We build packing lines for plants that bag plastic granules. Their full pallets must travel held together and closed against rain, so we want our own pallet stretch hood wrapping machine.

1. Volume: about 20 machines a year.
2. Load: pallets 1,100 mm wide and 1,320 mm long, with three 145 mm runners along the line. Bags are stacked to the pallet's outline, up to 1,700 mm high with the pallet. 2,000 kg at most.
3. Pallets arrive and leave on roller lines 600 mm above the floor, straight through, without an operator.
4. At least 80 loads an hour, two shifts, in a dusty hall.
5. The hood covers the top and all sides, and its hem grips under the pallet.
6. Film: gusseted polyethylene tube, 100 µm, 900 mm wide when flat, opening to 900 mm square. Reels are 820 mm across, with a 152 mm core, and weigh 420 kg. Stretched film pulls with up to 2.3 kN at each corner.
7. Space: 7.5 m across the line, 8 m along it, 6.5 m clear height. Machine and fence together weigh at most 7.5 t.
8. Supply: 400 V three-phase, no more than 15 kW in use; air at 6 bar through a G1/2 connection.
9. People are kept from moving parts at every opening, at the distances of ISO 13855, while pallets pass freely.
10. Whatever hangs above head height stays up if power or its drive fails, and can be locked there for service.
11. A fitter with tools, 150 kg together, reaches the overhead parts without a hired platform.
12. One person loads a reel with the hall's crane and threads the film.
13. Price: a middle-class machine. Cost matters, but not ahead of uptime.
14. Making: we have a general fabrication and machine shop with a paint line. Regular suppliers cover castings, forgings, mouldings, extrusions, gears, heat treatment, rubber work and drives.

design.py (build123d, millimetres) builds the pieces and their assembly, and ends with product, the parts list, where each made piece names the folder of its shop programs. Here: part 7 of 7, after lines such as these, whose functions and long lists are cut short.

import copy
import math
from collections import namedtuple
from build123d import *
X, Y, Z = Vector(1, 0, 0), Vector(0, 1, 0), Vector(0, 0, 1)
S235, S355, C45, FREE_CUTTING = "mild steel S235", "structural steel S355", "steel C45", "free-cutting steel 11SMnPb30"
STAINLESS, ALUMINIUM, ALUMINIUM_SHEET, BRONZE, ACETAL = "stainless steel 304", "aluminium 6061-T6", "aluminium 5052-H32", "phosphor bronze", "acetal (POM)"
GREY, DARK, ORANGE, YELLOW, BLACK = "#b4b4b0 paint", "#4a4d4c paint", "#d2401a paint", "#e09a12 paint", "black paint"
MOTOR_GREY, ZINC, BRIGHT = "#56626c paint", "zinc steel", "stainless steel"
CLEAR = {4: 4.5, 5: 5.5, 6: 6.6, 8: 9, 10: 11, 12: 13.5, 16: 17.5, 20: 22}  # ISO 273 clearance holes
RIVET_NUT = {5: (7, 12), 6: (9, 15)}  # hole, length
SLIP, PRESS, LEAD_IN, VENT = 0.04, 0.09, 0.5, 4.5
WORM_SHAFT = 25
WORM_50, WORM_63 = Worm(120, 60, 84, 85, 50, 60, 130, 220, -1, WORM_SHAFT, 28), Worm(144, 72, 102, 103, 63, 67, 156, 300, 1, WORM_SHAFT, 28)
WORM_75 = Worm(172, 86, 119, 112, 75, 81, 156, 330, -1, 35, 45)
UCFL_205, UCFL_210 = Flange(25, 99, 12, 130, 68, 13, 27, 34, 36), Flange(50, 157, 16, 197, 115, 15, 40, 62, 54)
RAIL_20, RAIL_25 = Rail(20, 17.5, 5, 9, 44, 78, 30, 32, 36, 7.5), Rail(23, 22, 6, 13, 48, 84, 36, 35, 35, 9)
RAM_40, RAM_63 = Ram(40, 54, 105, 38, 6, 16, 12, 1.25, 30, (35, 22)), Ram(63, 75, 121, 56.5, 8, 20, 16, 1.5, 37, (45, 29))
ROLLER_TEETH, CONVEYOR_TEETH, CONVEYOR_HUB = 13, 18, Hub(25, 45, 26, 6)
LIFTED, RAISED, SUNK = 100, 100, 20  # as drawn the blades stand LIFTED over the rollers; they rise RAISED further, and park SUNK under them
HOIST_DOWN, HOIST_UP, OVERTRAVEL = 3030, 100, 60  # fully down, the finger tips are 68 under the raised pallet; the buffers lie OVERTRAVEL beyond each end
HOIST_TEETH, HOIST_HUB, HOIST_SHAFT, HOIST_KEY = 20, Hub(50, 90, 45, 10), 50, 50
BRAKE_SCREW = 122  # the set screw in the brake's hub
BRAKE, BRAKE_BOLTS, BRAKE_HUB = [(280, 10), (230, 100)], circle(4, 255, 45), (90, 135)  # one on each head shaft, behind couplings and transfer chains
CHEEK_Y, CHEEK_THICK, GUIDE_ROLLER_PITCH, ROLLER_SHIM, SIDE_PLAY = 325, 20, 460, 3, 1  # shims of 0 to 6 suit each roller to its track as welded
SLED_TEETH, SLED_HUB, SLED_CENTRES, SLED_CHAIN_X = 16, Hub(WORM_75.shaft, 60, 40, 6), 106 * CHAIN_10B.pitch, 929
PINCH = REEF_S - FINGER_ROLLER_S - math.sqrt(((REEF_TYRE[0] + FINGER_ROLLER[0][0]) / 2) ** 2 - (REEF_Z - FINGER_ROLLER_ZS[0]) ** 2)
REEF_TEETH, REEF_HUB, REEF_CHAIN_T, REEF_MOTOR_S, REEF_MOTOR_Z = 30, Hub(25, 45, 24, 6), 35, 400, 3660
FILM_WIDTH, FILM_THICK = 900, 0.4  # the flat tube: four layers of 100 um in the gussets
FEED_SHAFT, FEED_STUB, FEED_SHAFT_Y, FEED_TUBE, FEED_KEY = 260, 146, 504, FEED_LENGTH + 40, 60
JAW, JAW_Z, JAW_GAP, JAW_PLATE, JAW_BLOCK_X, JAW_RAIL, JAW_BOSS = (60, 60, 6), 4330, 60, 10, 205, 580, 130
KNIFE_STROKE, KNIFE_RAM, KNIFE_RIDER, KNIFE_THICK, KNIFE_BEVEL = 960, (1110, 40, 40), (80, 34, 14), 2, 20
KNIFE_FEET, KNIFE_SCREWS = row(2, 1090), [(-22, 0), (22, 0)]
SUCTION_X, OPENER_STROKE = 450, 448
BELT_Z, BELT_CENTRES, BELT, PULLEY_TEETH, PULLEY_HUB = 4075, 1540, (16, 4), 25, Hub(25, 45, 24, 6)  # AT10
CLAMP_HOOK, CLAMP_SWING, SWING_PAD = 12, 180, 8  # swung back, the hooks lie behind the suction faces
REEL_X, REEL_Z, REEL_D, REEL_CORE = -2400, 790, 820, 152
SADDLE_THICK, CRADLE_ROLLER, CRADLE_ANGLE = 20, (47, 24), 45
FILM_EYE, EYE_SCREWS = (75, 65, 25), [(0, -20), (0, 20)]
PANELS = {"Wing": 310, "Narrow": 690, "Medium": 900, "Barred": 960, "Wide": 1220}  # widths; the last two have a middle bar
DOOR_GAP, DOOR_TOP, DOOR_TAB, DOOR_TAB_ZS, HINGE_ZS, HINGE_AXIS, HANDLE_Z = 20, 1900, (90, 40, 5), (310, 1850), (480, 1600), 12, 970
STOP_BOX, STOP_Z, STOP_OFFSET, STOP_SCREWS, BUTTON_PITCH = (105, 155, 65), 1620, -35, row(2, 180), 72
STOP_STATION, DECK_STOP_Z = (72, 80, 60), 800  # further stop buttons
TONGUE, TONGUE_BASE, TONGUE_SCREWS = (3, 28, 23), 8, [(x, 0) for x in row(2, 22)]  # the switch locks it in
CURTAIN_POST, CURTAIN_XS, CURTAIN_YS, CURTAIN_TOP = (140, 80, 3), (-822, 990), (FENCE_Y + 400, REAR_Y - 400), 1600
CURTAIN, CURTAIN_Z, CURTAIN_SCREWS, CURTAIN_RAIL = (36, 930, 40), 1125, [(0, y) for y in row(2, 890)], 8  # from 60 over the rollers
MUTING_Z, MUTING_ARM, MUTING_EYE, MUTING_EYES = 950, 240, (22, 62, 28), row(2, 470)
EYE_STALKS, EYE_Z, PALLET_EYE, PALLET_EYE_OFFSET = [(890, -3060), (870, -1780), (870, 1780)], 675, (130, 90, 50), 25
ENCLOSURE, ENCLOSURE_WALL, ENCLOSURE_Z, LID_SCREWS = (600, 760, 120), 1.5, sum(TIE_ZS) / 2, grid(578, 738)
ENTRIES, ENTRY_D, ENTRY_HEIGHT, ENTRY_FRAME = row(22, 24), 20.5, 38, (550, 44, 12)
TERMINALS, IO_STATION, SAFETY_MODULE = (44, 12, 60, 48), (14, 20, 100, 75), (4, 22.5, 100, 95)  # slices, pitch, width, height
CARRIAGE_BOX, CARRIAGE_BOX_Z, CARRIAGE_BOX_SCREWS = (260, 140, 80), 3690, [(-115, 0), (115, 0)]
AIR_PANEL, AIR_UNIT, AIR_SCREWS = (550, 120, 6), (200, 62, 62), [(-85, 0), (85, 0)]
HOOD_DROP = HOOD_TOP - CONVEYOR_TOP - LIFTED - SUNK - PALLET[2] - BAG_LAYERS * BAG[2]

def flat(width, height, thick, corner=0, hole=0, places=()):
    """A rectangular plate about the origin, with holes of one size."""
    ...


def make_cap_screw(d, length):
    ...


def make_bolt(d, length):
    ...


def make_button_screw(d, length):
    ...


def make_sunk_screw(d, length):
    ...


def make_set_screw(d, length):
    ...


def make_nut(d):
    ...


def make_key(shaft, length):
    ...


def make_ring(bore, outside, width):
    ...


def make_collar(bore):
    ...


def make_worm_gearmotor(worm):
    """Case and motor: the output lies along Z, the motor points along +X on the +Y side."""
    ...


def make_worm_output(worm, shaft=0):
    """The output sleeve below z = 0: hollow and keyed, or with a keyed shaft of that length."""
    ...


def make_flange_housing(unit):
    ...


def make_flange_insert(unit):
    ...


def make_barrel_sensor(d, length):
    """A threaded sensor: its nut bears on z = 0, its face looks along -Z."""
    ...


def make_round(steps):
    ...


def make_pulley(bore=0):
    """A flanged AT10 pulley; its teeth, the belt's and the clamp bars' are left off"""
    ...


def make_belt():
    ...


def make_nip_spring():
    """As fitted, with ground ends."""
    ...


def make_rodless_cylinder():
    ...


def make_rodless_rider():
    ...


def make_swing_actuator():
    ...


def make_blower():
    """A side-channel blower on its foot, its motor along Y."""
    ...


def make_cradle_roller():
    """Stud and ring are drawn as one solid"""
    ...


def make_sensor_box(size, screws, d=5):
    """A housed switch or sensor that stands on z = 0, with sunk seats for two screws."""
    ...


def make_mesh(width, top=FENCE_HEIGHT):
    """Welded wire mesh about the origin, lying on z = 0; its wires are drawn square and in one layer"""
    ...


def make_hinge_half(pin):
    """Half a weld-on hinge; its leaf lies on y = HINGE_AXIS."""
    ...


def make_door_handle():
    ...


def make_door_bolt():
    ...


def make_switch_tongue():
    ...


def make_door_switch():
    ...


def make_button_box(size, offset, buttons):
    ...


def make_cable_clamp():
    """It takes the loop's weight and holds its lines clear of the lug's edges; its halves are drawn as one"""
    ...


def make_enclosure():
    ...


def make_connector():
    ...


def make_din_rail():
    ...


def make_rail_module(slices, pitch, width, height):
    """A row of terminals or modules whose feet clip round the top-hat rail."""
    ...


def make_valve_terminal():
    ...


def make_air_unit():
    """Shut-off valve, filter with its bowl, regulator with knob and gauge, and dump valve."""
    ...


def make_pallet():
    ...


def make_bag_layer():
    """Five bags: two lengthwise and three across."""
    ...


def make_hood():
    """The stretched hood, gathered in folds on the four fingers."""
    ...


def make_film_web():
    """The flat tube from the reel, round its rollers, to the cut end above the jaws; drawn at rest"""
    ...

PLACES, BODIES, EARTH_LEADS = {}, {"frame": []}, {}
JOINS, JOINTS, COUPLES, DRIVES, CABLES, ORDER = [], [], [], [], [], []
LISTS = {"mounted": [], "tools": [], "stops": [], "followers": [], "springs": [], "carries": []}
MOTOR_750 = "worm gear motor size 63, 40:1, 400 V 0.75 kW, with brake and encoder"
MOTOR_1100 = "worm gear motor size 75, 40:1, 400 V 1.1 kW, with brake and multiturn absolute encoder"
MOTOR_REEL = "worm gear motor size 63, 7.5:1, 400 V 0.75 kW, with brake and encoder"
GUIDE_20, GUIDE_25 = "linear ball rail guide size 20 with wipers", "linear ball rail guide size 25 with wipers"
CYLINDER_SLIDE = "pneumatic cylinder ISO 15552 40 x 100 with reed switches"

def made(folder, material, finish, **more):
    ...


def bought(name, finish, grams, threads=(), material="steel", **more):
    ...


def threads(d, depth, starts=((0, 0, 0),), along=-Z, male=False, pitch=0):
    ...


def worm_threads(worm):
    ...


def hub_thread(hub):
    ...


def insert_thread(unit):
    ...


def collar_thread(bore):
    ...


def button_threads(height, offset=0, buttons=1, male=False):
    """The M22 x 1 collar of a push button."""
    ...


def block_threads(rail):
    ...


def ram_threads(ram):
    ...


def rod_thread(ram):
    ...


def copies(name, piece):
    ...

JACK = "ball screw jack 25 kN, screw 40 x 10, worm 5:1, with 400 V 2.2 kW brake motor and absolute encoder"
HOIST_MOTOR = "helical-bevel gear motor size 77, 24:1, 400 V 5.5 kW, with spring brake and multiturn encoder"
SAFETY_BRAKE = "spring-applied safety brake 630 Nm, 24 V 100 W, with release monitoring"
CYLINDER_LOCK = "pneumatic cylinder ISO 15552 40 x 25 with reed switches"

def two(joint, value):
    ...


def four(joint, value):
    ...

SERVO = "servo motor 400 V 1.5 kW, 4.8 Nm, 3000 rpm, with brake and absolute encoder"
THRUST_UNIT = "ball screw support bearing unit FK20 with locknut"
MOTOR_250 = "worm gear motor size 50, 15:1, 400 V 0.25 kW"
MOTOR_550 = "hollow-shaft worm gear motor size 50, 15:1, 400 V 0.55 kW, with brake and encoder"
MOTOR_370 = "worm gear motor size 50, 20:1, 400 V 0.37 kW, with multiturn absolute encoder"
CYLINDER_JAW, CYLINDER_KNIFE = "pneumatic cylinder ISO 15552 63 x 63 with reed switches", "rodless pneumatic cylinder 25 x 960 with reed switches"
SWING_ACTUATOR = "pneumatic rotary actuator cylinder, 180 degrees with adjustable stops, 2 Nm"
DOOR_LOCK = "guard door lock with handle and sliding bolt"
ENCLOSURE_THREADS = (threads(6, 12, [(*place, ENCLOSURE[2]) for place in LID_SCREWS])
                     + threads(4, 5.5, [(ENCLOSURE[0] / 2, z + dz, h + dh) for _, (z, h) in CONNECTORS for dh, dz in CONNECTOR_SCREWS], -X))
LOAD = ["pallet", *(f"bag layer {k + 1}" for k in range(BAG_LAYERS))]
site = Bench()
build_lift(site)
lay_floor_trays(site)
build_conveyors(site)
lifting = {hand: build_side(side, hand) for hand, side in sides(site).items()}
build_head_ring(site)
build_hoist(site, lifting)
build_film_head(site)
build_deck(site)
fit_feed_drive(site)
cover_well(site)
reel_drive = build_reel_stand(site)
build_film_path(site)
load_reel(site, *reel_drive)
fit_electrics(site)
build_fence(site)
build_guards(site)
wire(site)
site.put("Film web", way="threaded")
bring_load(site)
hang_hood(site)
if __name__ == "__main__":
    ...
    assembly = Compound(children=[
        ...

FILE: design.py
        *copies("Knife cylinder", make_rodless_cylinder()),  # Knife cylinder
        *copies("Knife cylinder rider", make_rodless_rider()),  # Knife cylinder rider
        *copies("Flange bearing 25", make_flange_housing(UCFL_205)),  # Flange bearing 25
        *copies("Flange bearing 25 insert", make_flange_insert(UCFL_205)),  # Flange bearing 25 insert
        *copies("Gearmotor 550 W", make_worm_gearmotor(WORM_50)),  # Gearmotor 550 W
        *copies("Gearmotor 550 W shaft", make_worm_output(WORM_50)),  # Gearmotor 550 W shaft
        *copies("Gearmotor 370 W", make_worm_gearmotor(WORM_50)),  # Gearmotor 370 W
        *copies("Gearmotor 370 W shaft", make_worm_output(WORM_50, 72)),  # Gearmotor 370 W shaft
        *copies("Key 8x7", make_key(WORM_SHAFT, FEED_KEY)),  # Key 8x7
        *copies("Nip spring", make_nip_spring()),  # Nip spring
        *copies("Lever washer", make_ring(10.5, 30, 2.5)),  # Lever washer
        *copies("Opener pulley", make_pulley()),  # Opener pulley
        *copies("Opener idler", make_pulley(26 + 2 * SLIP)),  # Opener idler
        *copies("Opener idler ring", make_ring(12.2, 26, 33)),  # Opener idler ring
        *copies("Opener belt", make_belt()),  # Opener belt
        *copies("Swing actuator", make_swing_actuator()),  # Swing actuator
        *copies("Swing actuator shaft", make_round([(10, 68)])),  # Swing actuator shaft
        *copies("Blower", make_blower()),  # Blower
        *copies("Height sensor", make_barrel_sensor(30, 30)),  # Height sensor
        *copies("Cradle roller", make_cradle_roller()),  # Cradle roller
        *copies("Collar 50", make_collar(50)),  # Collar 50
        *copies("Gear pin", make_round([(12, 80)])),  # Gear pin
        *copies("Dancer switch", make_barrel_sensor(18, 12)),  # Dancer switch
        *copies("Film end sensor", make_sensor_box(FILM_EYE, EYE_SCREWS)),  # Film end sensor
        *copies("Narrow mesh", make_mesh(PANELS["Narrow"])),  # Narrow mesh
        *copies("Medium mesh", make_mesh(PANELS["Medium"])),  # Medium mesh
        *copies("Barred mesh", make_mesh(PANELS["Barred"])),  # Barred mesh
        *copies("Wide mesh", make_mesh(PANELS["Wide"])),  # Wide mesh
        *copies("Door mesh", make_mesh(PANELS["Narrow"], DOOR_TOP)),  # Door mesh
        *copies("Wing mesh", make_mesh(PANELS["Wing"], CURTAIN_TOP)),  # Wing mesh
        *copies("Hinge pin half", make_hinge_half(True)),  # Hinge pin half
        *copies("Hinge eye half", make_hinge_half(False)),  # Hinge eye half
        *copies("Door handle", make_door_handle()),  # Door handle
        *copies("Door bolt", make_door_bolt()),  # Door bolt
        *copies("Door switch", make_door_switch()),  # Door switch
        *copies("Switch tongue", make_switch_tongue()),  # Switch tongue
        *copies("Stop box", make_button_box(STOP_BOX, STOP_OFFSET, 2)),  # Stop box
        *copies("Stop station", make_button_box(STOP_STATION, 0, 1)),  # Stop station
        *copies("Stop button", make_round([(22, 42), (40, 10), ((40, 30), 5)])),  # Stop button
        *copies("Reset button", make_round([(22, 30), (29, 11)])),  # Reset button
        *copies("Light curtain", make_sensor_box(CURTAIN, CURTAIN_SCREWS)),  # Light curtain
        *copies("Muting sensor", make_sensor_box(MUTING_EYE, EYE_SCREWS)),  # Muting sensor
        *copies("Pallet photocell", make_sensor_box(PALLET_EYE, [(-PALLET_EYE_OFFSET, z) for _, z in EYE_SCREWS])),  # Pallet photocell
        *copies("Station photocell", make_barrel_sensor(18, 38)),  # Station photocell
        *copies("Terminal box", make_enclosure()),  # Terminal box
        *copies("Terminal box lid", flat(*ENCLOSURE[:2], 2, 3, CLEAR[6], LID_SCREWS)),  # Terminal box lid
        *copies("Cable entry", flat(*ENTRY_FRAME, 6, ENTRY_D, [(x, 0) for x in ENTRIES])),  # Cable entry
        *copies("Cable clamp", make_cable_clamp()),  # Cable clamp
        *copies("Top-hat rail", make_din_rail()),  # Top-hat rail
        *copies("Terminal strip", make_rail_module(*TERMINALS)),  # Terminal strip
        *copies("Fieldbus station", make_rail_module(*IO_STATION)),  # Fieldbus station
        *copies("Safety module", make_rail_module(*SAFETY_MODULE)),  # Safety module
        *copies("Base connector", make_connector()),  # Base connector
        *copies("Signal connector", make_connector()),  # Signal connector
        *copies("Head valve terminal", make_valve_terminal()),  # Head valve terminal
        *copies("Carriage box", make_sensor_box(CARRIAGE_BOX, CARRIAGE_BOX_SCREWS)),  # Carriage box
        *copies("Air service unit", make_air_unit()),  # Air service unit
        *copies("Pallet", make_pallet()),  # Pallet
        *copies("Bag layer", make_bag_layer()),  # Bag layer
        *copies("Film reel", make_ring(REEL_CORE, REEL_D, FILM_WIDTH)),  # Film reel
        *copies("Film web", make_film_web()),  # Film web
        *copies("Hood", make_hood()),  # Hood
        *copies("Bolt M8x16", make_bolt(8, 16)),  # Bolt M8x16
        *copies("Bolt M10x20", make_bolt(10, 20)),  # Bolt M10x20
        *copies("Bolt M10x25", make_bolt(10, 25)),  # Bolt M10x25
        *copies("Bolt M10x45", make_bolt(10, 45)),  # Bolt M10x45
        *copies("Bolt M12x25", make_bolt(12, 25)),  # Bolt M12x25
        *copies("Bolt M12x35", make_bolt(12, 35)),  # Bolt M12x35
        *copies("Bolt M12x55", make_bolt(12, 55)),  # Bolt M12x55
        *copies("Bolt M16x45", make_bolt(16, 45)),  # Bolt M16x45
        *copies("Bolt M20x160", make_bolt(20, 160)),  # Bolt M20x160
        *copies("Button screw M4x8", make_button_screw(4, 8)),  # Button screw M4x8
        *copies("Button screw M5x6", make_button_screw(5, 6)),  # Button screw M5x6
        *copies("Button screw M6x10", make_button_screw(6, 10)),  # Button screw M6x10
        *copies("Button screw M6x16", make_button_screw(6, 16)),  # Button screw M6x16
        *copies("Nut M12", make_nut(12)),  # Nut M12
        *copies("Nut M16", make_nut(16)),  # Nut M16
        *copies("Nut M20", make_nut(20)),  # Nut M20
        *copies("Screw M5x12", make_cap_screw(5, 12)),  # Screw M5x12
        *copies("Screw M5x16", make_cap_screw(5, 16)),  # Screw M5x16
        *copies("Screw M5x25", make_cap_screw(5, 25)),  # Screw M5x25
        *copies("Screw M5x30", make_cap_screw(5, 30)),  # Screw M5x30
        *copies("Screw M5x45", make_cap_screw(5, 45)),  # Screw M5x45
        *copies("Screw M6x10", make_cap_screw(6, 10)),  # Screw M6x10
        *copies("Screw M6x16", make_cap_screw(6, 16)),  # Screw M6x16
        *copies("Screw M6x20", make_cap_screw(6, 20)),  # Screw M6x20
        *copies("Screw M6x35", make_cap_screw(6, 35)),  # Screw M6x35
        *copies("Screw M8x20", make_cap_screw(8, 20)),  # Screw M8x20
        *copies("Screw M8x25", make_cap_screw(8, 25)),  # Screw M8x25
        *copies("Screw M8x30", make_cap_screw(8, 30)),  # Screw M8x30
        *copies("Screw M10x12", make_cap_screw(10, 12)),  # Screw M10x12
        *copies("Screw M10x65", make_cap_screw(10, 65)),  # Screw M10x65
        *copies("Screw M10x80", make_cap_screw(10, 80)),  # Screw M10x80
        *copies("Set screw M6x8", make_set_screw(6, 8)),  # Set screw M6x8
        *copies("Set screw M10x16", make_set_screw(10, 16)),  # Set screw M10x16
        *copies("Sunk screw M5x10", make_sunk_screw(5, 10)),  # Sunk screw M5x10
        *copies("Sunk screw M6x20", make_sunk_screw(6, 20)),  # Sunk screw M6x20
        *copies("Sunk screw M6x30", make_sunk_screw(6, 30)),  # Sunk screw M6x30
        *copies("Sunk screw M10x35", make_sunk_screw(10, 35)),  # Sunk screw M10x35
        *copies("Sunk screw M12x40", make_sunk_screw(12, 40)),  # Sunk screw M12x40
    ])

    product = {
        "name": "Pallet stretch hood wrapping machine",
        "yearly": 20,
        "pieces": {
            "Line side": made("line_side", S235, GREY),
            "Station side": made("station_side", S235, GREY),
            "Centring guide": made("centring_guide", S235, GREY),
            "Guide stay": made("guide_stay", S235, GREY),
            "Line chain guard": made("line_chain_guard", S235, GREY),
            "Chain skirt": made("chain_skirt", S235, GREY),
            "Chain floor": made("chain_floor", S235, GREY),
            "Line roller tube": made("line_roller_tube", S235, "blackened steel"),
            "Station roller tube": made("station_roller_tube", S235, "blackened steel"),
            "Station roller stub": made("station_roller_stub", S235, "blackened steel"),
            "Line roller axle": made("line_roller_axle", S235, "steel"),
            "Station roller axle": made("station_roller_axle", S235, "steel"),
            "Conveyor leg": made("conveyor_leg", S235, GREY),
            "Conveyor foot": made("conveyor_foot", S235, GREY),
            "Line trestle bar": made("line_trestle_bar", S235, GREY),
            "Station trestle bar": made("station_trestle_bar", S235, GREY),
            "Conveyor motor plate": made("conveyor_motor_plate", S235, GREY),
            "Drive guard": made("drive_guard", S235, GREY),
            "Apron": made("apron", S235, GREY),
            "Apron cheek": made("apron_cheek", S235, GREY),
            "Lift base": made("lift_base", S235, DARK),
            "Lift post": made("lift_post", "hardened shaft steel", "steel"),
            "Lift table": made("lift_table", S235, DARK),
            "Lift blade": made("lift_blade", S235, DARK),
            "Lift web": made("lift_web", S235, DARK),
            "Lift bush": made("lift_bush", BRONZE, "bronze"),
            "Lift sleeve": made("lift_sleeve", S355, "blackened steel"),
            "Column": made("column", S235, GREY),
            "Column foot": made("column_foot", S235, GREY),
            "Column cap": made("column_cap", S235, GREY),
            "Side tie": made("side_tie", S235, GREY),
            "Sill": made("sill", S235, GREY),
            "Lock tie": made("lock_tie", S235, GREY),
            "Lock bush": made("lock_bush", S355, GREY),
            "Lock pin": made("lock_pin", C45, "steel"),
            "Lock flange": made("lock_flange", S235, ZINC),
            "Guide track": made("guide_track", S355, "steel"),
            "Buffer pad": made("buffer_pad", S235, GREY),
            "Switch lug": made("switch_lug", S235, GREY),
            "Idler plate": made("idler_plate", S235, ZINC),
            "Box floor": made("box_floor", S235, GREY),
            "Box inner web": made("box_inner_web", S235, GREY),
            "Box outer web": made("box_outer_web", S235, GREY),
            "Box end": made("box_end", S235, GREY),
            "Head panel": made("head_panel", S235, GREY),
            "Nut plate": made("nut_plate", S235, GREY),
            "Motor beam": made("motor_beam", S235, GREY),
            "Motor seat": made("motor_seat", S235, GREY),
            "Motor shim": made("motor_shim", STAINLESS, BRIGHT),
            "Head shaft": made("head_shaft", C45, "steel"),
            "Countershaft": made("countershaft", C45, "steel"),
            "Coupling half": made("coupling_half", C45, "blackened steel"),
            "Side beam": made("side_beam", S235, ORANGE),
            "Bracket pad": made("bracket_pad", S235, ORANGE),
            "Idler pad": made("idler_pad", S235, ORANGE),
            "Beam cap": made("beam_cap", S235, ORANGE),
            "Carriage plate": made("carriage_plate", S235, ORANGE),
            "Carriage cheek": made("carriage_cheek", S235, ORANGE),
            "Buffer striker": made("buffer_striker", S235, ORANGE),
            "Chain anchor": made("chain_anchor", S235, ORANGE),
            "Anchor clamp": made("anchor_clamp", S235, "blackened steel"),
            "Hoist comb": made("hoist_comb", S355, "blackened steel"),
            "Clamp sleeve": made("clamp_sleeve", S355, "blackened steel"),
            "Lock lug": made("lock_lug", S235, ORANGE),
            "Sled motor bracket": made("sled_motor_bracket", S235, ORANGE),
            "Sled plate": made("sled_plate", S235, ORANGE),
            "Sled cheek": made("sled_cheek", S235, ORANGE),
            "Cheek shim": made("cheek_shim", STAINLESS, BRIGHT),
            "Servo plate": made("servo_plate", S235, ORANGE),
            "Thrust plate": made("thrust_plate", S235, ORANGE),
            "Chain hanger": made("chain_hanger", S235, ORANGE),
            "Sled comb": made("sled_comb", S355, ZINC),
            "Comb spacer": made("comb_spacer", S235, ZINC),
            "Arm": made("arm", S235, ORANGE),
            "Arm nose cap": made("arm_nose_cap", S235, ORANGE),
            "Arm tail cap": made("arm_tail_cap", S235, ORANGE),
            "Nut bracket": made("nut_bracket", S235, ORANGE),
            "Cylinder bracket": made("cylinder_bracket", S235, ORANGE),
            "Finger blade": made("finger_blade", STAINLESS, BRIGHT),
            "Finger horn": made("finger_horn", STAINLESS, BRIGHT),
            "Finger spine": made("finger_spine", STAINLESS, "#4a4d4c stainless steel"),
            "Finger rib": made("finger_rib", STAINLESS, BRIGHT),
            "Finger foot": made("finger_foot", STAINLESS, BRIGHT),
            "Wear strip": made("wear_strip", ACETAL, "white plastic"),
            "Finger roller": made("finger_roller", C45, "steel"),
            "Finger spacer": made("finger_spacer", FREE_CUTTING, "steel"),
            "Slide base": made("slide_base", S235, ORANGE),
            "Slide long cheek": made("slide_long_cheek", S235, ORANGE),
            "Slide short cheek": made("slide_short_cheek", S235, ORANGE),
            "Slide lug": made("slide_lug", S235, ORANGE),
            "Reefing core": made("reefing_core", ALUMINIUM, "black anodised aluminium"),
            "Reefing tyre": made("reefing_tyre", "TPU", "black rubber"),
            "Reefing axle": made("reefing_axle", C45, "steel"),
            "Reefing spacer": made("reefing_spacer", FREE_CUTTING, "steel"),
            "Chain shroud": made("chain_shroud", S235, BLACK),
            "Shroud plate": made("shroud_plate", S235, BLACK),
            "Head plate": made("head_plate", S235, GREY),
            "Head tie": made("head_tie", S235, GREY),
            "Head foot": made("head_foot", S235, GREY),
            "Cylinder bar": made("cylinder_bar", S235, GREY),
            "Blower seat": made("blower_seat", S235, GREY),
            "Spring seat": made("spring_seat", S235, GREY),
            "Seal jaw": made("seal_jaw", S235, ORANGE),
            "Jaw end plate": made("jaw_end_plate", S235, ORANGE),
            "Jaw boss": made("jaw_boss", S235, ORANGE),
            "Sealing rail": made("sealing_rail", ALUMINIUM, "aluminium"),
            "Knife": made("knife", "tool steel O1", "steel"),
            "Film guide": made("film_guide", STAINLESS, BRIGHT),
            "Guide bar": made("guide_bar", STAINLESS, BRIGHT),
            "Feed tube": made("feed_tube", S235, "steel"),
            "Feed hub": made("feed_hub", S235, "steel"),
            "Feed shaft": made("feed_shaft", S355, "steel"),
            "Feed stub": made("feed_stub", S355, "steel"),
            "Feed sleeve": made("feed_sleeve", FREE_CUTTING, ZINC),
            "Feed cover": made("feed_cover", "rubber NBR", "black rubber"),
            "Film roller tube": made("film_roller_tube", S235, ZINC),
            "Film roller axle": made("film_roller_axle", S235, "steel"),
            "Feed motor plate": made("feed_motor_plate", S235, GREY),
            "Feed spacer": made("feed_spacer", FREE_CUTTING, ZINC),
            "Nip lever": made("nip_lever", S235, ZINC),
            "Lever bush": made("lever_bush", BRONZE, "bronze"),
            "Release shaft": made("release_shaft", S355, ZINC),
            "Release handle": made("release_handle", S235, ZINC),
            "Opener bar": made("opener_bar", ALUMINIUM, ORANGE),
            "Hose spigot": made("hose_spigot", ALUMINIUM, ORANGE),
            "Opener end plate": made("opener_end_plate", ALUMINIUM, ORANGE),
            "Suction box": made("suction_box", ALUMINIUM, DARK),
            "Swing pad": made("swing_pad", ALUMINIUM, DARK),
            "Suction box cap": made("suction_box_cap", ALUMINIUM, DARK),
            "Corner clamp": made("corner_clamp", ALUMINIUM, ORANGE),
            "Belt grip": made("belt_grip", S235, ZINC),
            "Opener motor bracket": made("opener_motor_bracket", S235, GREY),
            "Deck front beam": made("deck_front_beam", S235, GREY),
            "Deck side beam": made("deck_side_beam", S235, GREY),
            "Deck cross beam": made("deck_cross_beam", S235, GREY),
            "Deck joist": made("deck_joist", S235, GREY),
            "Deck bearer": made("deck_bearer", S235, GREY),
            "Landing beam": made("landing_beam", S235, GREY),
            "Landing joist": made("landing_joist", S235, GREY),
            "Landing lug": made("landing_lug", S235, GREY),
            "Deck front plate": made("deck_front_plate", S235, GREY),
            "Deck rear plate": made("deck_rear_plate", S235, GREY),
            "Deck right plate": made("deck_right_plate", S235, GREY),
            "Deck left plate": made("deck_left_plate", S235, GREY),
            "Well kerb": made("well_kerb", S235, GREY),
            "Well cover": made("well_cover", ALUMINIUM_SHEET, GREY),
            "Well cover end": made("well_cover_end", ALUMINIUM_SHEET, GREY),
            "Curtain rail": made("curtain_rail", S235, YELLOW),
            "Landing plate": made("landing_plate", S235, GREY),
            "Fascia": made("fascia", S235, YELLOW),
            "Sensor lug": made("sensor_lug", S235, BLACK),
            "Pole": made("pole", S235, GREY),
            "Pole foot": made("pole_foot", S235, GREY),
            "Pole cap": made("pole_cap", S235, GREY),
            "Long guard hoop": made("long_guard_hoop", S235, YELLOW),
            "Short guard hoop": made("short_guard_hoop", S235, YELLOW),
            "Long knee rail": made("long_knee_rail", S235, YELLOW),
            "Short knee rail": made("short_knee_rail", S235, YELLOW),
            "Long toe board": made("long_toe_board", S235, YELLOW),
            "Short toe board": made("short_toe_board", S235, YELLOW),
            "Stringer": made("stringer", S235, GREY),
            "Stair plate": made("stair_plate", S235, GREY),
            "Tread": made("tread", S235, "#9aa2a6 paint"),
            "Stair post": made("stair_post", S235, YELLOW),
            "Handrail": made("handrail", S235, YELLOW),
            "Stand short leg": made("stand_short_leg", S235, GREY),
            "Stand tall leg": made("stand_tall_leg", S235, GREY),
            "Stand cap": made("stand_cap", S235, GREY),
            "Stand rail": made("stand_rail", S235, GREY),
            "Stand pad": made("bracket_pad", S235, GREY),
            "Stand cross tube": made("stand_cross_tube", S235, DARK),
            "Reel saddle": made("reel_saddle", S235, GREY),
            "Reel shaft": made("reel_shaft", C45, "steel"),
            "Reel chuck": made("reel_chuck", ALUMINIUM, "aluminium"),
            "Reel collar": made("reel_collar", C45, "blackened steel"),
            "Reel gear": made("reel_gear", C45, "blackened steel"),
            "Reel pinion": made("reel_pinion", C45, "blackened steel"),
            "Reel motor bracket": made("reel_motor_bracket", S235, ORANGE),
            "Gear hood": made("gear_hood", S235, GREY),
            "Gear hood face": made("gear_hood_face", S235, GREY),
            "Gear hood back": made("gear_hood_back", S235, GREY),
            "Gear hood foot": made("gear_hood_foot", S235, GREY),
            "Pinion guard": made("pinion_guard", S235, GREY),
            "Unwind plate": made("unwind_plate", S235, GREY),
            "Mid roller bracket": made("mid_roller_bracket", S235, GREY),
            "Film sensor arm": made("film_sensor_arm", S235, GREY),
            "Top roller bracket": made("top_roller_bracket", S235, GREY),
            "Dancer arm": made("dancer_arm", S235, GREY),
            "Dancer spacer": made("dancer_spacer", FREE_CUTTING, ZINC),
            "Fence post": made("fence_post", S235, YELLOW),
            "Post foot": made("post_foot", S235, YELLOW),
            "Post gusset": made("post_gusset", S235, YELLOW),
            "Post cap": made("post_cap", S235, YELLOW),
            "Door lintel": made("door_lintel", S235, YELLOW),
            "Panel stile": made("panel_stile", S235, BLACK),
            "Wing stile": made("wing_stile", S235, BLACK),
            "Wing panel rail": made("wing_panel_rail", S235, BLACK),
            "Door stile": made("door_stile", S235, BLACK),
            "Narrow panel rail": made("narrow_panel_rail", S235, BLACK),
            "Medium panel rail": made("medium_panel_rail", S235, BLACK),
            "Barred panel rail": made("barred_panel_rail", S235, BLACK),
            "Wide panel rail": made("wide_panel_rail", S235, BLACK),
            "Return tab": made("return_tab", S235, BLACK),
            "Door tab": made("door_tab", S235, BLACK),
            "Door keeper": made("door_keeper", S235, YELLOW),
            "Tongue bracket": made("tongue_bracket", S235, BLACK),
            "Curtain post": made("curtain_post", S235, YELLOW),
            "Barrier post": made("barrier_post", S235, YELLOW),
            "Curtain post cap": made("curtain_post_cap", S235, YELLOW),
            "Muting arm": made("muting_arm", S235, YELLOW),
            "Photocell stalk": made("photocell_stalk", S235, GREY),
            "Gear tray": made("gear_tray", ALUMINIUM, "aluminium"),
            "Air panel": made("air_panel", S235, GREY),
            "Cable duct": made("cable_duct", S235, GREY),
            "Cable lug": made("cable_lug", S235, GREY),
            "Floor tray": made("floor_tray", "galvanised steel DX51D", ZINC),
            "Gearmotor 750 W": bought(MOTOR_750, MOTOR_GREY, 19000, worm_threads(WORM_63)),
            "Gearmotor 750 W shaft": bought(MOTOR_750, "steel", 1300),
            "Gearmotor 1100 W": bought(MOTOR_1100, MOTOR_GREY, 24000, worm_threads(WORM_75)),
            "Gearmotor 1100 W shaft": bought(MOTOR_1100, "steel", 2300),
            "Reel gearmotor": bought(MOTOR_REEL, MOTOR_GREY, 19000, worm_threads(WORM_63)),
            "Reel gearmotor shaft": bought(MOTOR_REEL, "steel", 1300),
            "Rail block 20": bought(GUIDE_20, "steel", 300, block_threads(RAIL_20)),
            "Cylinder 40x100 rod": bought(CYLINDER_SLIDE, "chrome", 400, rod_thread(RAM_40)),
            "Cylinder 40x100": bought(CYLINDER_SLIDE, "aluminium", 900, ram_threads(RAM_40)),
            "Floor anchor M6": bought("wedge anchor M6x55 with nut and washer", ZINC, 5),
            "Floor anchor M12": bought("wedge anchor M12x110 with nut and washer", ZINC, 50),
            "Floor anchor M20": bought("wedge anchor M20x170 with nut and washer", ZINC, 230),
            "Rivet nut M5": bought("knurled blind rivet nut M5, flush head", ZINC, 2, threads(5, 8, [(0, 0, RIVET_NUT[5][1])])),
            "Rivet nut M6": bought("knurled blind rivet nut M6, flush head", ZINC, 4, threads(6, 9, [(0, 0, RIVET_NUT[6][1])])),
            "Bracket washer": bought("large washer ISO 7093 M12", ZINC, 22),
            "Earth stud": bought("weld-on earth boss M8 with screw and cable lug", "steel", 90),
            "Roller cap": bought("roller end cap for 88.9 tube with sealed ball bearing 6204", ZINC, 260),
            "Roller sprocket head": bought("weld-in double sprocket head 08B z13 for 88.9 tube with sealed ball bearing 6204", ZINC, 750),
            "Roller sprocket hub": bought("weld-in double sprocket hub 08B z13 for tube 88.9 x 3", "steel", 1100),
            "Conveyor sprocket": bought("sprocket 08B z18, bore 25 keyed", "steel", 350, hub_thread(CONVEYOR_HUB)),
            "Roller chain": bought("roller chain 08B-1, 37 links", "blackened steel", 320),
            "Conveyor drive chain": bought("roller chain 08B-1, 56 links", "blackened steel", 490),
            "Jack": bought(JACK, MOTOR_GREY, 42000),
            "Jack screw": bought(JACK, "steel", 4200),
            "Jack nut": bought(JACK, "steel", 1600),
            "Hoist gearmotor": bought(HOIST_MOTOR, MOTOR_GREY, 115000),
            "Hoist gearmotor shaft": bought(HOIST_MOTOR, "steel", 7600),
            "Flange bearing 50": bought("flange ball bearing unit UCFL 210, sealed", MOTOR_GREY, 1700),
            "Flange bearing 50 insert": bought("flange ball bearing unit UCFL 210, sealed", "steel", 430, insert_thread(UCFL_210)),
            "Hoist sprocket": bought("sprocket 16B z20, hardened teeth, bore 50 keyed", "steel", 3600, hub_thread(HOIST_HUB)),
            "Hoist idler": bought("idler sprocket 16B z20, hardened, with sealed ball bearing", "steel", 2700),
            "Hoist idler ring": bought("idler sprocket 16B z20, hardened, with sealed ball bearing", "steel", 500),
            "Idler washer": bought("ISO7089 M20", ZINC, 17),
            "Hoist chain": bought("roller chain 16B-1, 344 links", "blackened steel", 23500),
            "Transfer chain": bought("roller chain 16B-1, 100 links", "blackened steel", 6900),
            "Key 14x9": bought("parallel key DIN 6885 A 14x9x50", "steel", 46),
            "Safety brake": bought(SAFETY_BRAKE, MOTOR_GREY, 27000),
            "Safety brake hub": bought(SAFETY_BRAKE, "steel", 4500, threads(10, (BRAKE_HUB[0] - HOIST_SHAFT) / 2, [(-BRAKE_HUB[0] / 2, 0, BRAKE_SCREW)], X)),
            "Guide roller": bought("combined track roller bearing 66, sealed, on eccentric stud M20", "steel", 750, threads(20, ROLLER_SHIM + 22, [(0, 0, -CHEEK_THICK)], male=True)),
            "Roller shim": bought("pack of shim washers 20 x 40, 3 thick in steps of 0.5", "steel", 22),
            "Limit switch": bought("inductive proximity switch M18x1, 12 mm range, 24 V", "chrome", 60, threads(18, 38, male=True, pitch=1)),
            "Buffer": bought("rubber buffer 50 x 30 with stud M10", "black rubber", 90, threads(10, 14, male=True), "rubber NR"),
            "Cylinder 40x25": bought(CYLINDER_LOCK, "aluminium", 700, ram_threads(RAM_40)),
            "Cylinder 40x25 rod": bought(CYLINDER_LOCK, "chrome", 280, rod_thread(RAM_40)),
            "Sled sprocket": bought("sprocket 10B z16, hardened teeth, bore 35 keyed", "steel", 750, hub_thread(SLED_HUB)),
            "Sled idler": bought("idler sprocket 10B z16, hardened, with sealed ball bearing", "steel", 380),
            "Sled idler ring": bought("idler sprocket 10B z16, hardened, with sealed ball bearing", "steel", 70),
            "Sled chain": bought("roller chain 10B-1, 228 links", "blackened steel", 3400),
            "Sled rail": bought(GUIDE_25, "blackened steel", 2450),
            "Arm rail": bought(GUIDE_25, "blackened steel", 3600),
            "Rail block 25": bought(GUIDE_25, "steel", 450, block_threads(RAIL_25)),
            "Slide rail": bought(GUIDE_20, "steel", 880),
            "Arm servo": bought(SERVO, MOTOR_GREY, 5600),
            "Arm servo shaft": bought(SERVO, "steel", 360),
            "Jaw coupling": bought("backlash-free jaw coupling 40 x 66, bores 19 and 17", "aluminium", 170, threads(6, 11, [(20, 0, 12), (20, 0, 54)], -X), ALUMINIUM),
            "Thrust unit": bought(THRUST_UNIT, "blackened steel", 950),
            "Thrust unit ring": bought(THRUST_UNIT, "steel", 210),
            "Ball screw": bought("ball screw 32 x 10 with flanged nut and wipers", "blackened steel", 4800),
            "Ball nut": bought("ball screw 32 x 10 with flanged nut and wipers", "steel", 900),
            "Gearmotor 250 W": bought(MOTOR_250, MOTOR_GREY, 8500, worm_threads(WORM_50)),
            "Gearmotor 250 W shaft": bought(MOTOR_250, "steel", 950),
            "Reefing sprocket": bought("sprocket 06B z30, bore 25 keyed", "steel", 450, hub_thread(REEF_HUB)),
            "Reefing plate wheel": bought("plate sprocket 06B z30, bored 36", "steel", 280),
            "Reefing chain": bought("roller chain 06B-1, 99 links", "blackened steel", 390),
            "Bearing 6004 inner": bought("BEARING 6004", "steel", 22),
            "Bearing 6004 outer": bought("BEARING 6004", "steel", 47),
            "Bearing 6001 inner": bought("BEARING 6001", "steel", 7),
            "Bearing 6001 outer": bought("BEARING 6001", "steel", 15),
            "Roller pin": bought("ground pin 12 f7 x 65", "steel", 57),
            "Finger shim": bought("shim washer 12 x 16 x 1", "steel", 0.7),
            "Dowel": bought("ISO2338 12x28", "steel", 25),
            "Washer screw M6x30": bought("socket cap screw M6x30 with captive washer", ZINC, 10, threads(6, 28.4, male=True)),
            "Rod nut": bought("thin lock nut ISO 8675 M12x1.25", ZINC, 8, threads(RAM_40.thread, RAM_40.thread / 2, along=Z, pitch=RAM_40.pitch)),
            "Tear sensor": bought("diffuse optical sensor M18x1, 24 V", "chrome", 60, threads(18, 35, male=True, pitch=1)),
            "Touch-down switch": bought("safety bumper switch, cut to outline, 6 of travel, 24 V", "white plastic", 220, material="PA6"),
            "Jaw rail": bought(GUIDE_20, "steel", 1280),
            "Opener rail": bought(GUIDE_20, "steel", 3270),
            "Cylinder 63x63": bought(CYLINDER_JAW, "aluminium", 1750, ram_threads(RAM_63)),
            "Cylinder 63x63 rod": bought(CYLINDER_JAW, "chrome", 600, rod_thread(RAM_63)),
            "Heating band": bought("impulse heating band 48 V 900 W with coppered ends and PTFE glass cloth, on a resistance controller with thermal cut-out", "#8a6a3c plastic", 25),
            "Band bed": bought("self-adhesive silicone strip 14 x 3", "#a8402c rubber", 52, material="silicone"),
            "Grip strip": bought("self-adhesive silicone foam strip 8 x 5", "#a8402c rubber", 20, material="silicone"),
            "Band tensioner": bought("insulated spring clamp block for a sealing band, 5 of travel, with 30 A terminal", "#7a4a26 plastic", 110, material="bakelite"),
            "Belt clamp bar": bought("toothed belt clamp bar AT10, 16 x 60", "aluminium", 15, material=ALUMINIUM),
            "Knife cylinder": bought(CYLINDER_KNIFE, "aluminium", 2900),
            "Knife cylinder rider": bought(CYLINDER_KNIFE, "aluminium", 220, threads(5, 11, [(x, y, KNIFE_RAM[2] + KNIFE_RIDER[2]) for x, y in KNIFE_SCREWS])),
            "Flange bearing 25": bought("flange ball bearing unit UCFL 205, sealed", MOTOR_GREY, 520),
            "Flange bearing 25 insert": bought("flange ball bearing unit UCFL 205, sealed", "steel", 110, insert_thread(UCFL_205)),
            "Gearmotor 550 W": bought(MOTOR_550, MOTOR_GREY, 11000, worm_threads(WORM_50)),
            "Gearmotor 550 W shaft": bought(MOTOR_550, "steel", 490),
            "Gearmotor 370 W": bought(MOTOR_370, MOTOR_GREY, 10000, worm_threads(WORM_50)),
            "Gearmotor 370 W shaft": bought(MOTOR_370, "steel", 1090),
            "Key 8x7": bought("parallel key DIN 6885 A 8x7x60", "steel", 25),
            "Nip spring": bought("compression spring 3 x 18 x 46, 35 N/mm", "steel", 23, material="spring steel"),
            "Lever washer": bought("large washer ISO 7093 M10", ZINC, 12),
            "Opener pulley": bought("toothed pulley AT10 z25, bore 25 keyed", "aluminium", 280, hub_thread(PULLEY_HUB), ALUMINIUM),
            "Opener idler": bought("idler pulley AT10 z25 with sealed ball bearing", "aluminium", 260),
            "Opener idler ring": bought("idler pulley AT10 z25 with sealed ball bearing", "steel", 110),
            "Opener belt": bought("toothed belt 16 AT10 x 3330, steel cord", "black rubber", 290, material="TPU"),
            "Swing actuator": bought(SWING_ACTUATOR, "aluminium", 330),
            "Swing actuator shaft": bought(SWING_ACTUATOR, "steel", 42),
            "Blower": bought("side-channel suction blower 400 V 0.7 kW, with inlet tee and relief valve", MOTOR_GREY, 14000),
            "Height sensor": bought("ultrasonic distance sensor M30x1.5, 24 V", "black plastic", 110, threads(30, 30, male=True, pitch=1.5)),
            "Cradle roller": bought("cam follower bearing 47, sealed, stud M20x1.5", "steel", 380, threads(20, SADDLE_THICK, male=True, pitch=1.5)),
            "Collar 50": bought("shaft collar DIN 705 A 50", ZINC, 420, collar_thread(50)),
            "Gear pin": bought("ISO2338 12x80", "steel", 70),
            "Dancer switch": bought("inductive proximity switch M18x1, short, 24 V", "chrome", 40, threads(18, 12, male=True, pitch=1)),
            "Film end sensor": bought("optical film sensor, 300 range, 24 V", "#d2401a plastic", 130, material="PBT-GF30"),
            "Narrow mesh": bought("welded wire mesh 40 x 40 x 3, cut 670 wide", BLACK, 3400),
            "Medium mesh": bought("welded wire mesh 40 x 40 x 3, cut 880 wide", BLACK, 4400),
            "Barred mesh": bought("welded wire mesh 40 x 40 x 3, cut 940 wide", BLACK, 4700),
            "Wide mesh": bought("welded wire mesh 40 x 40 x 3, cut 1200 wide", BLACK, 6000),
            "Door mesh": bought("welded wire mesh 40 x 40 x 3, cut 670 x 1670", BLACK, 3200),
            "Wing mesh": bought("welded wire mesh 40 x 40 x 3, cut 290 wide", BLACK, 1200),
            "Hinge pin half": bought("weld-on lift-off hinge 100", BLACK, 250),
            "Hinge eye half": bought("weld-on lift-off hinge 100", BLACK, 210),
            "Door handle": bought(DOOR_LOCK, "black plastic", 520, material="PA6-GF30"),
            "Door bolt": bought(DOOR_LOCK, ZINC, 230),
            "Door switch": bought("two-channel safety door switch with guard locking 1300 N, 24 V", "black plastic", 320, material="PA6-GF30"),
            "Switch tongue": bought("coded tongue for a guard lock", "steel", 90, threads(5, TONGUE_BASE, [(*place, TONGUE_BASE) for place in TONGUE_SCREWS])),
            "Stop box": bought("push-button box with two-channel contacts, 24 V", "light grey plastic", 600, button_threads(STOP_BOX[2], STOP_OFFSET, 2), material="PC"),
            "Stop station": bought("emergency stop box with two-channel contacts, 24 V", "yellow plastic", 250, button_threads(STOP_STATION[2]), material="PC"),
            "Stop button": bought("emergency stop mushroom button 22", "red plastic", 40, button_threads(30, male=True), material="PC"),
            "Reset button": bought("reset push button 22", "black plastic", 22, button_threads(30, male=True), material="PC"),
            "Light curtain": bought("safety light curtain type 4, 900 high, with muting, 24 V", "yellow paint", 1400, material=ALUMINIUM),
            "Muting sensor": bought("muting photocell, 24 V", "black plastic", 45, material="PBT-GF30"),
            "Pallet photocell": bought("pallet photocell in a guard hood, 24 V", "#9aa6ae paint", 520),
            "Station photocell": bought("diffuse photocell M18x1 with background suppression, 24 V", "chrome", 60, threads(18, 38, male=True, pitch=1)),

            "Terminal box": bought("sheet-steel terminal box 600 x 760 x 120, IP 54, with earth stud", "light grey paint", 10000, ENCLOSURE_THREADS),
            "Terminal box lid": bought("lid with foamed gasket for terminal box 600 x 760", "light grey paint", 7100),
            "Cable entry": bought("cable entry grommet plate with strain relief, 22 ways", "black rubber", 240, material="rubber EPDM"),
            "Cable clamp": bought("rubber-lined strain relief block for three lines", "black plastic", 80, material="PA6"),
            "Top-hat rail": bought("top-hat rail EN 60715 35 x 7.5", ZINC, 200),
            "Terminal strip": bought("clip-on spring terminal blocks 4 mm2, 32 A, three-level with earth, with end clamps", "grey plastic", 1300, material="PA6"),
            "Fieldbus station": bought("clip-on fieldbus I/O station, 24 V, with encoder and digital inputs, with end clamps", "dark grey plastic", 1400, material="PC"),
            "Safety module": bought("clip-on two-channel safety relay modules, 24 V, with end clamps", "yellow plastic", 700, material="PC"),
            "Base connector": bought("keyed heavy-duty connector socket size 24 B, modular: 32 poles 400 V 16 A and 6 poles 690 V 40 A", "grey paint", 380, material=ALUMINIUM),
            "Signal connector": bought("keyed heavy-duty connector socket size 24 B, screened, 108 poles, 250 V 10 A", "grey paint", 380, material=ALUMINIUM),
            "Head valve terminal": bought("fieldbus valve terminal 24 V with inputs and heater terminals", "aluminium", 2600, material=ALUMINIUM),
            "Carriage box": bought("junction box with keyed sockets, fieldbus inputs and two valves, 24 V", "dark grey paint", 2900, material=ALUMINIUM),
            "Air service unit": bought("air filter regulator G1/2, 6 bar, with pressure switch and 24 V dump valve", "aluminium", 1700, threads(20.96, 9, [(AIR_UNIT[0] / 2, 0, AIR_UNIT[2] / 2)], -X, pitch=1.814), ALUMINIUM),
            "Pallet": bought("wooden pallet 1100 x 1320", "#b9803c paint", 28000, material="pine", prop=True),
            "Bag layer": bought("five 25 kg bags of granules", "white plastic", 125000, material="LDPE", prop=True),
            "Film reel": bought("reel of gusseted stretch hood film, 100 um", "#e6e6e4 plastic", 420000, material="LDPE", prop=True),
            "Film web": bought("gusseted stretch hood film, 100 um", "#e6e6e4 plastic", 2700, material="LDPE", prop=True, flexible=True),
            "Hood": bought("hood of stretch film, 100 um, gathered", "#d8d8d8 plastic", 1500, material="LDPE", prop=True, flexible=True),
            "Bolt M8x16": {"bought": "ISO4017 M8x16"},
            "Bolt M10x20": {"bought": "ISO4017 M10x20"},
            "Bolt M10x25": {"bought": "ISO4017 M10x25"},
            "Bolt M10x45": {"bought": "ISO4017 M10x45"},
            "Bolt M12x25": {"bought": "ISO4017 M12x25"},
            "Bolt M12x35": {"bought": "ISO4017 M12x35"},
            "Bolt M12x55": {"bought": "ISO4017 M12x55"},
            "Bolt M16x45": {"bought": "ISO4017 M16x45"},
            "Bolt M20x160": {"bought": "ISO4017 M20x160"},
            "Button screw M4x8": {"bought": "ISO7380 M4x8"},
            "Button screw M5x6": {"bought": "ISO7380 M5x6"},
            "Button screw M6x10": {"bought": "ISO7380 M6x10"},
            "Button screw M6x16": {"bought": "ISO7380 M6x16"},
            "Nut M12": {"bought": "ISO4032 M12"},
            "Nut M16": {"bought": "ISO4032 M16"},
            "Nut M20": {"bought": "ISO4032 M20"},
            "Screw M5x12": {"bought": "ISO4762 M5x12"},
            "Screw M5x16": {"bought": "ISO4762 M5x16"},
            "Screw M5x25": {"bought": "ISO4762 M5x25"},
            "Screw M5x30": {"bought": "ISO4762 M5x30"},
            "Screw M5x45": {"bought": "ISO4762 M5x45"},
            "Screw M6x10": {"bought": "ISO4762 M6x10"},
            "Screw M6x16": {"bought": "ISO4762 M6x16"},
            "Screw M6x20": {"bought": "ISO4762 M6x20"},
            "Screw M6x35": {"bought": "ISO4762 M6x35"},
            "Screw M8x20": {"bought": "ISO4762 M8x20"},
            "Screw M8x25": {"bought": "ISO4762 M8x25"},
            "Screw M8x30": {"bought": "ISO4762 M8x30"},
            "Screw M10x12": {"bought": "ISO4762 M10x12"},
            "Screw M10x65": {"bought": "ISO4762 M10x65"},
            "Screw M10x80": {"bought": "ISO4762 M10x80"},
            "Set screw M6x8": {"bought": "ISO4026 M6x8"},
            "Set screw M10x16": {"bought": "ISO4026 M10x16"},
            "Sunk screw M5x10": {"bought": "ISO10642 M5x10"},
            "Sunk screw M6x20": {"bought": "ISO10642 M6x20"},
            "Sunk screw M6x30": {"bought": "ISO10642 M6x30"},
            "Sunk screw M10x35": {"bought": "ISO10642 M10x35"},
            "Sunk screw M12x40": {"bought": "ISO10642 M12x40"},
        },
        "bodies": BODIES,
        "joins": JOINS,
        "joints": JOINTS,
        "couples": COUPLES,
        "drives": DRIVES,
        # The control cabinet stands by itself and is left out; its lines arrive at six connectors on the terminal box: three base connectors, with
        #   96 poles of 16 A for the 60 phases of 20 motors and 18 poles of 40 A for both heating bands and the 24 V rail; two signal connectors (216 poles)
        #   for 16 brakes (32), 20 thermal contacts (40) and 15 encoders (90), and a third for the fieldbus and both channels of the stop circuit.
        # Rails: 400 V three-phase, 32 A, from the cabinet's isolator through two safety contactors to its inverters and servo drives;
        #   48 V, 38 A in pulses, from the seal transformer; 24 V, 20 A, from the cabinet's supply; air at 6 bar from the service unit.
        # Protection: 32 A main fuses, a breaker for each drive, the blower, the transformer and each 24 V branch, and a thermal contact in each motor.
        # Earth: a core in each motor cable, and 10 mm2 leads between the studs of frames, head ring, film head, deck, conveyors and reel stand.
        # Hoist 5.5 kW, 11 A: inverter with braking resistor, 16 mm hybrid cable (4G2.5, brake pair, encoder), up the duct.
        # Jack 2.2 kW, 5 A; four conveyors and reel drive 0.75 kW, 2 A: an inverter each, 11 mm hybrid cables (4G1.5, brake, encoder), by the floor trays.
        # Film feed 0.55 kW and opener 0.37 kW: an inverter each; blower 0.7 kW: a contactor; 11 mm hybrid cables, up the duct.
        # Each carriage: sled motor 1.1 kW and two reefing motors 0.25 kW on inverters, two arm servos 1.5 kW, 10 A peak, on servo drives. Power and
        #   brakes come by the 20 mm trunk (25G1.5), encoders, bus and 24 V by the 13 mm cable, both of lift travelling cable; 11 mm cables go on from the carriage box.
        # Each brake has a 24 V output of its drive, and closes when that drops. The head shafts' safety brakes, 4 A each, hang on safe outputs of the
        #   head valve terminals; each holds its carriage (380 Nm) at any height, also with a coupling or a transfer chain broken.
        # Heating bands, 19 A each: resistance controller, a 4 mm2 pair in the 13 mm cable to each head valve terminal, a lead to each tensioner.
        # Jaw, knife, clamp and lock cylinders, upper limit switches, height sensors, dump valve and pressure switch: head valve terminals.
        # Roller slide cylinders, tear sensors and touch-down switches: carriage boxes. The reed switches' leads are tied to the hoses.
        # Lower limit switches, dancer switch, film end sensor: fieldbus station, 5 mm cables.
        # Six stop buttons, reset button, door switch, the light curtains at conveyors, reel and stair head, and the muting sensors: safety module, two channels, 5 mm cables.
        #   It opens both contactors, takes the torque off all drives, closes all brakes, cuts the seal heat and dumps the air.
        "cables": CABLES,
        "order": ORDER,
        "stands": False,
        **LISTS,
        "show": [
            {"move": {"hoist": RAISED - HOOD_DROP, "hood": HOOD_DROP, "lift": RAISED, **four("corner clamp", CLAMP_SWING), "film feed": 600, "reel drive": 200}, "seconds": 0.8},  # the hood meets the load
            {"move": {"hoist": -HOIST_DOWN, **four("reefing", -1400), "opener": -OPENER_STROKE}, "seconds": 1.1},  # it is paid out; the boxes take the next tube
            {"move": {**four("roller slide", 80), **four("arm", 80), "opener": -300}, "seconds": 0.4},  # its hem snaps under the pallet
            {"move": {"hoist": -300, "lift": -LIFTED, **four("corner clamp", 0)}, "seconds": 0.9},
            {"move": {"lift": -LIFTED - SUNK, **dict.fromkeys(LOAD, SUNK)}, "seconds": 0.2},  # the blades leave the load on the rollers
            {"move": {**two("sleds", -250), **four("arm", -330), "opener": 0, "station": 720, "outfeed": 720, "infeed": 720, "entry": 720}, "seconds": 0.7},
            {"move": {"hoist": 70}, "seconds": 0.4},  # the fingers enter the mouth
            {"move": {**two("sleds", -120), **four("arm", -270), **four("roller slide", -PINCH)}, "seconds": 0.4},
            {"move": {**four("corner clamp", CLAMP_SWING), **four("reefing", 0), "film feed": 2130, "reel drive": 710}, "seconds": 0.6},  # and gather the film
            {"move": two("seal jaw", JAW_GAP), "seconds": 0.3},
            {"move": {"knife": KNIFE_STROKE}, "seconds": 0.4},
            {"move": two("seal jaw", 0), "seconds": 0.2},
            {"move": {**two("sleds", 0), **four("arm", 0), "hoist": 0}, "seconds": 0.7},  # the new hood is stretched
        ],
        "spec": {
            "grams": 6100000,
            "volts": 400,
            "watts": 15000,
            "mates": [["Air service unit-1", "G1/2"]],
        },
    }
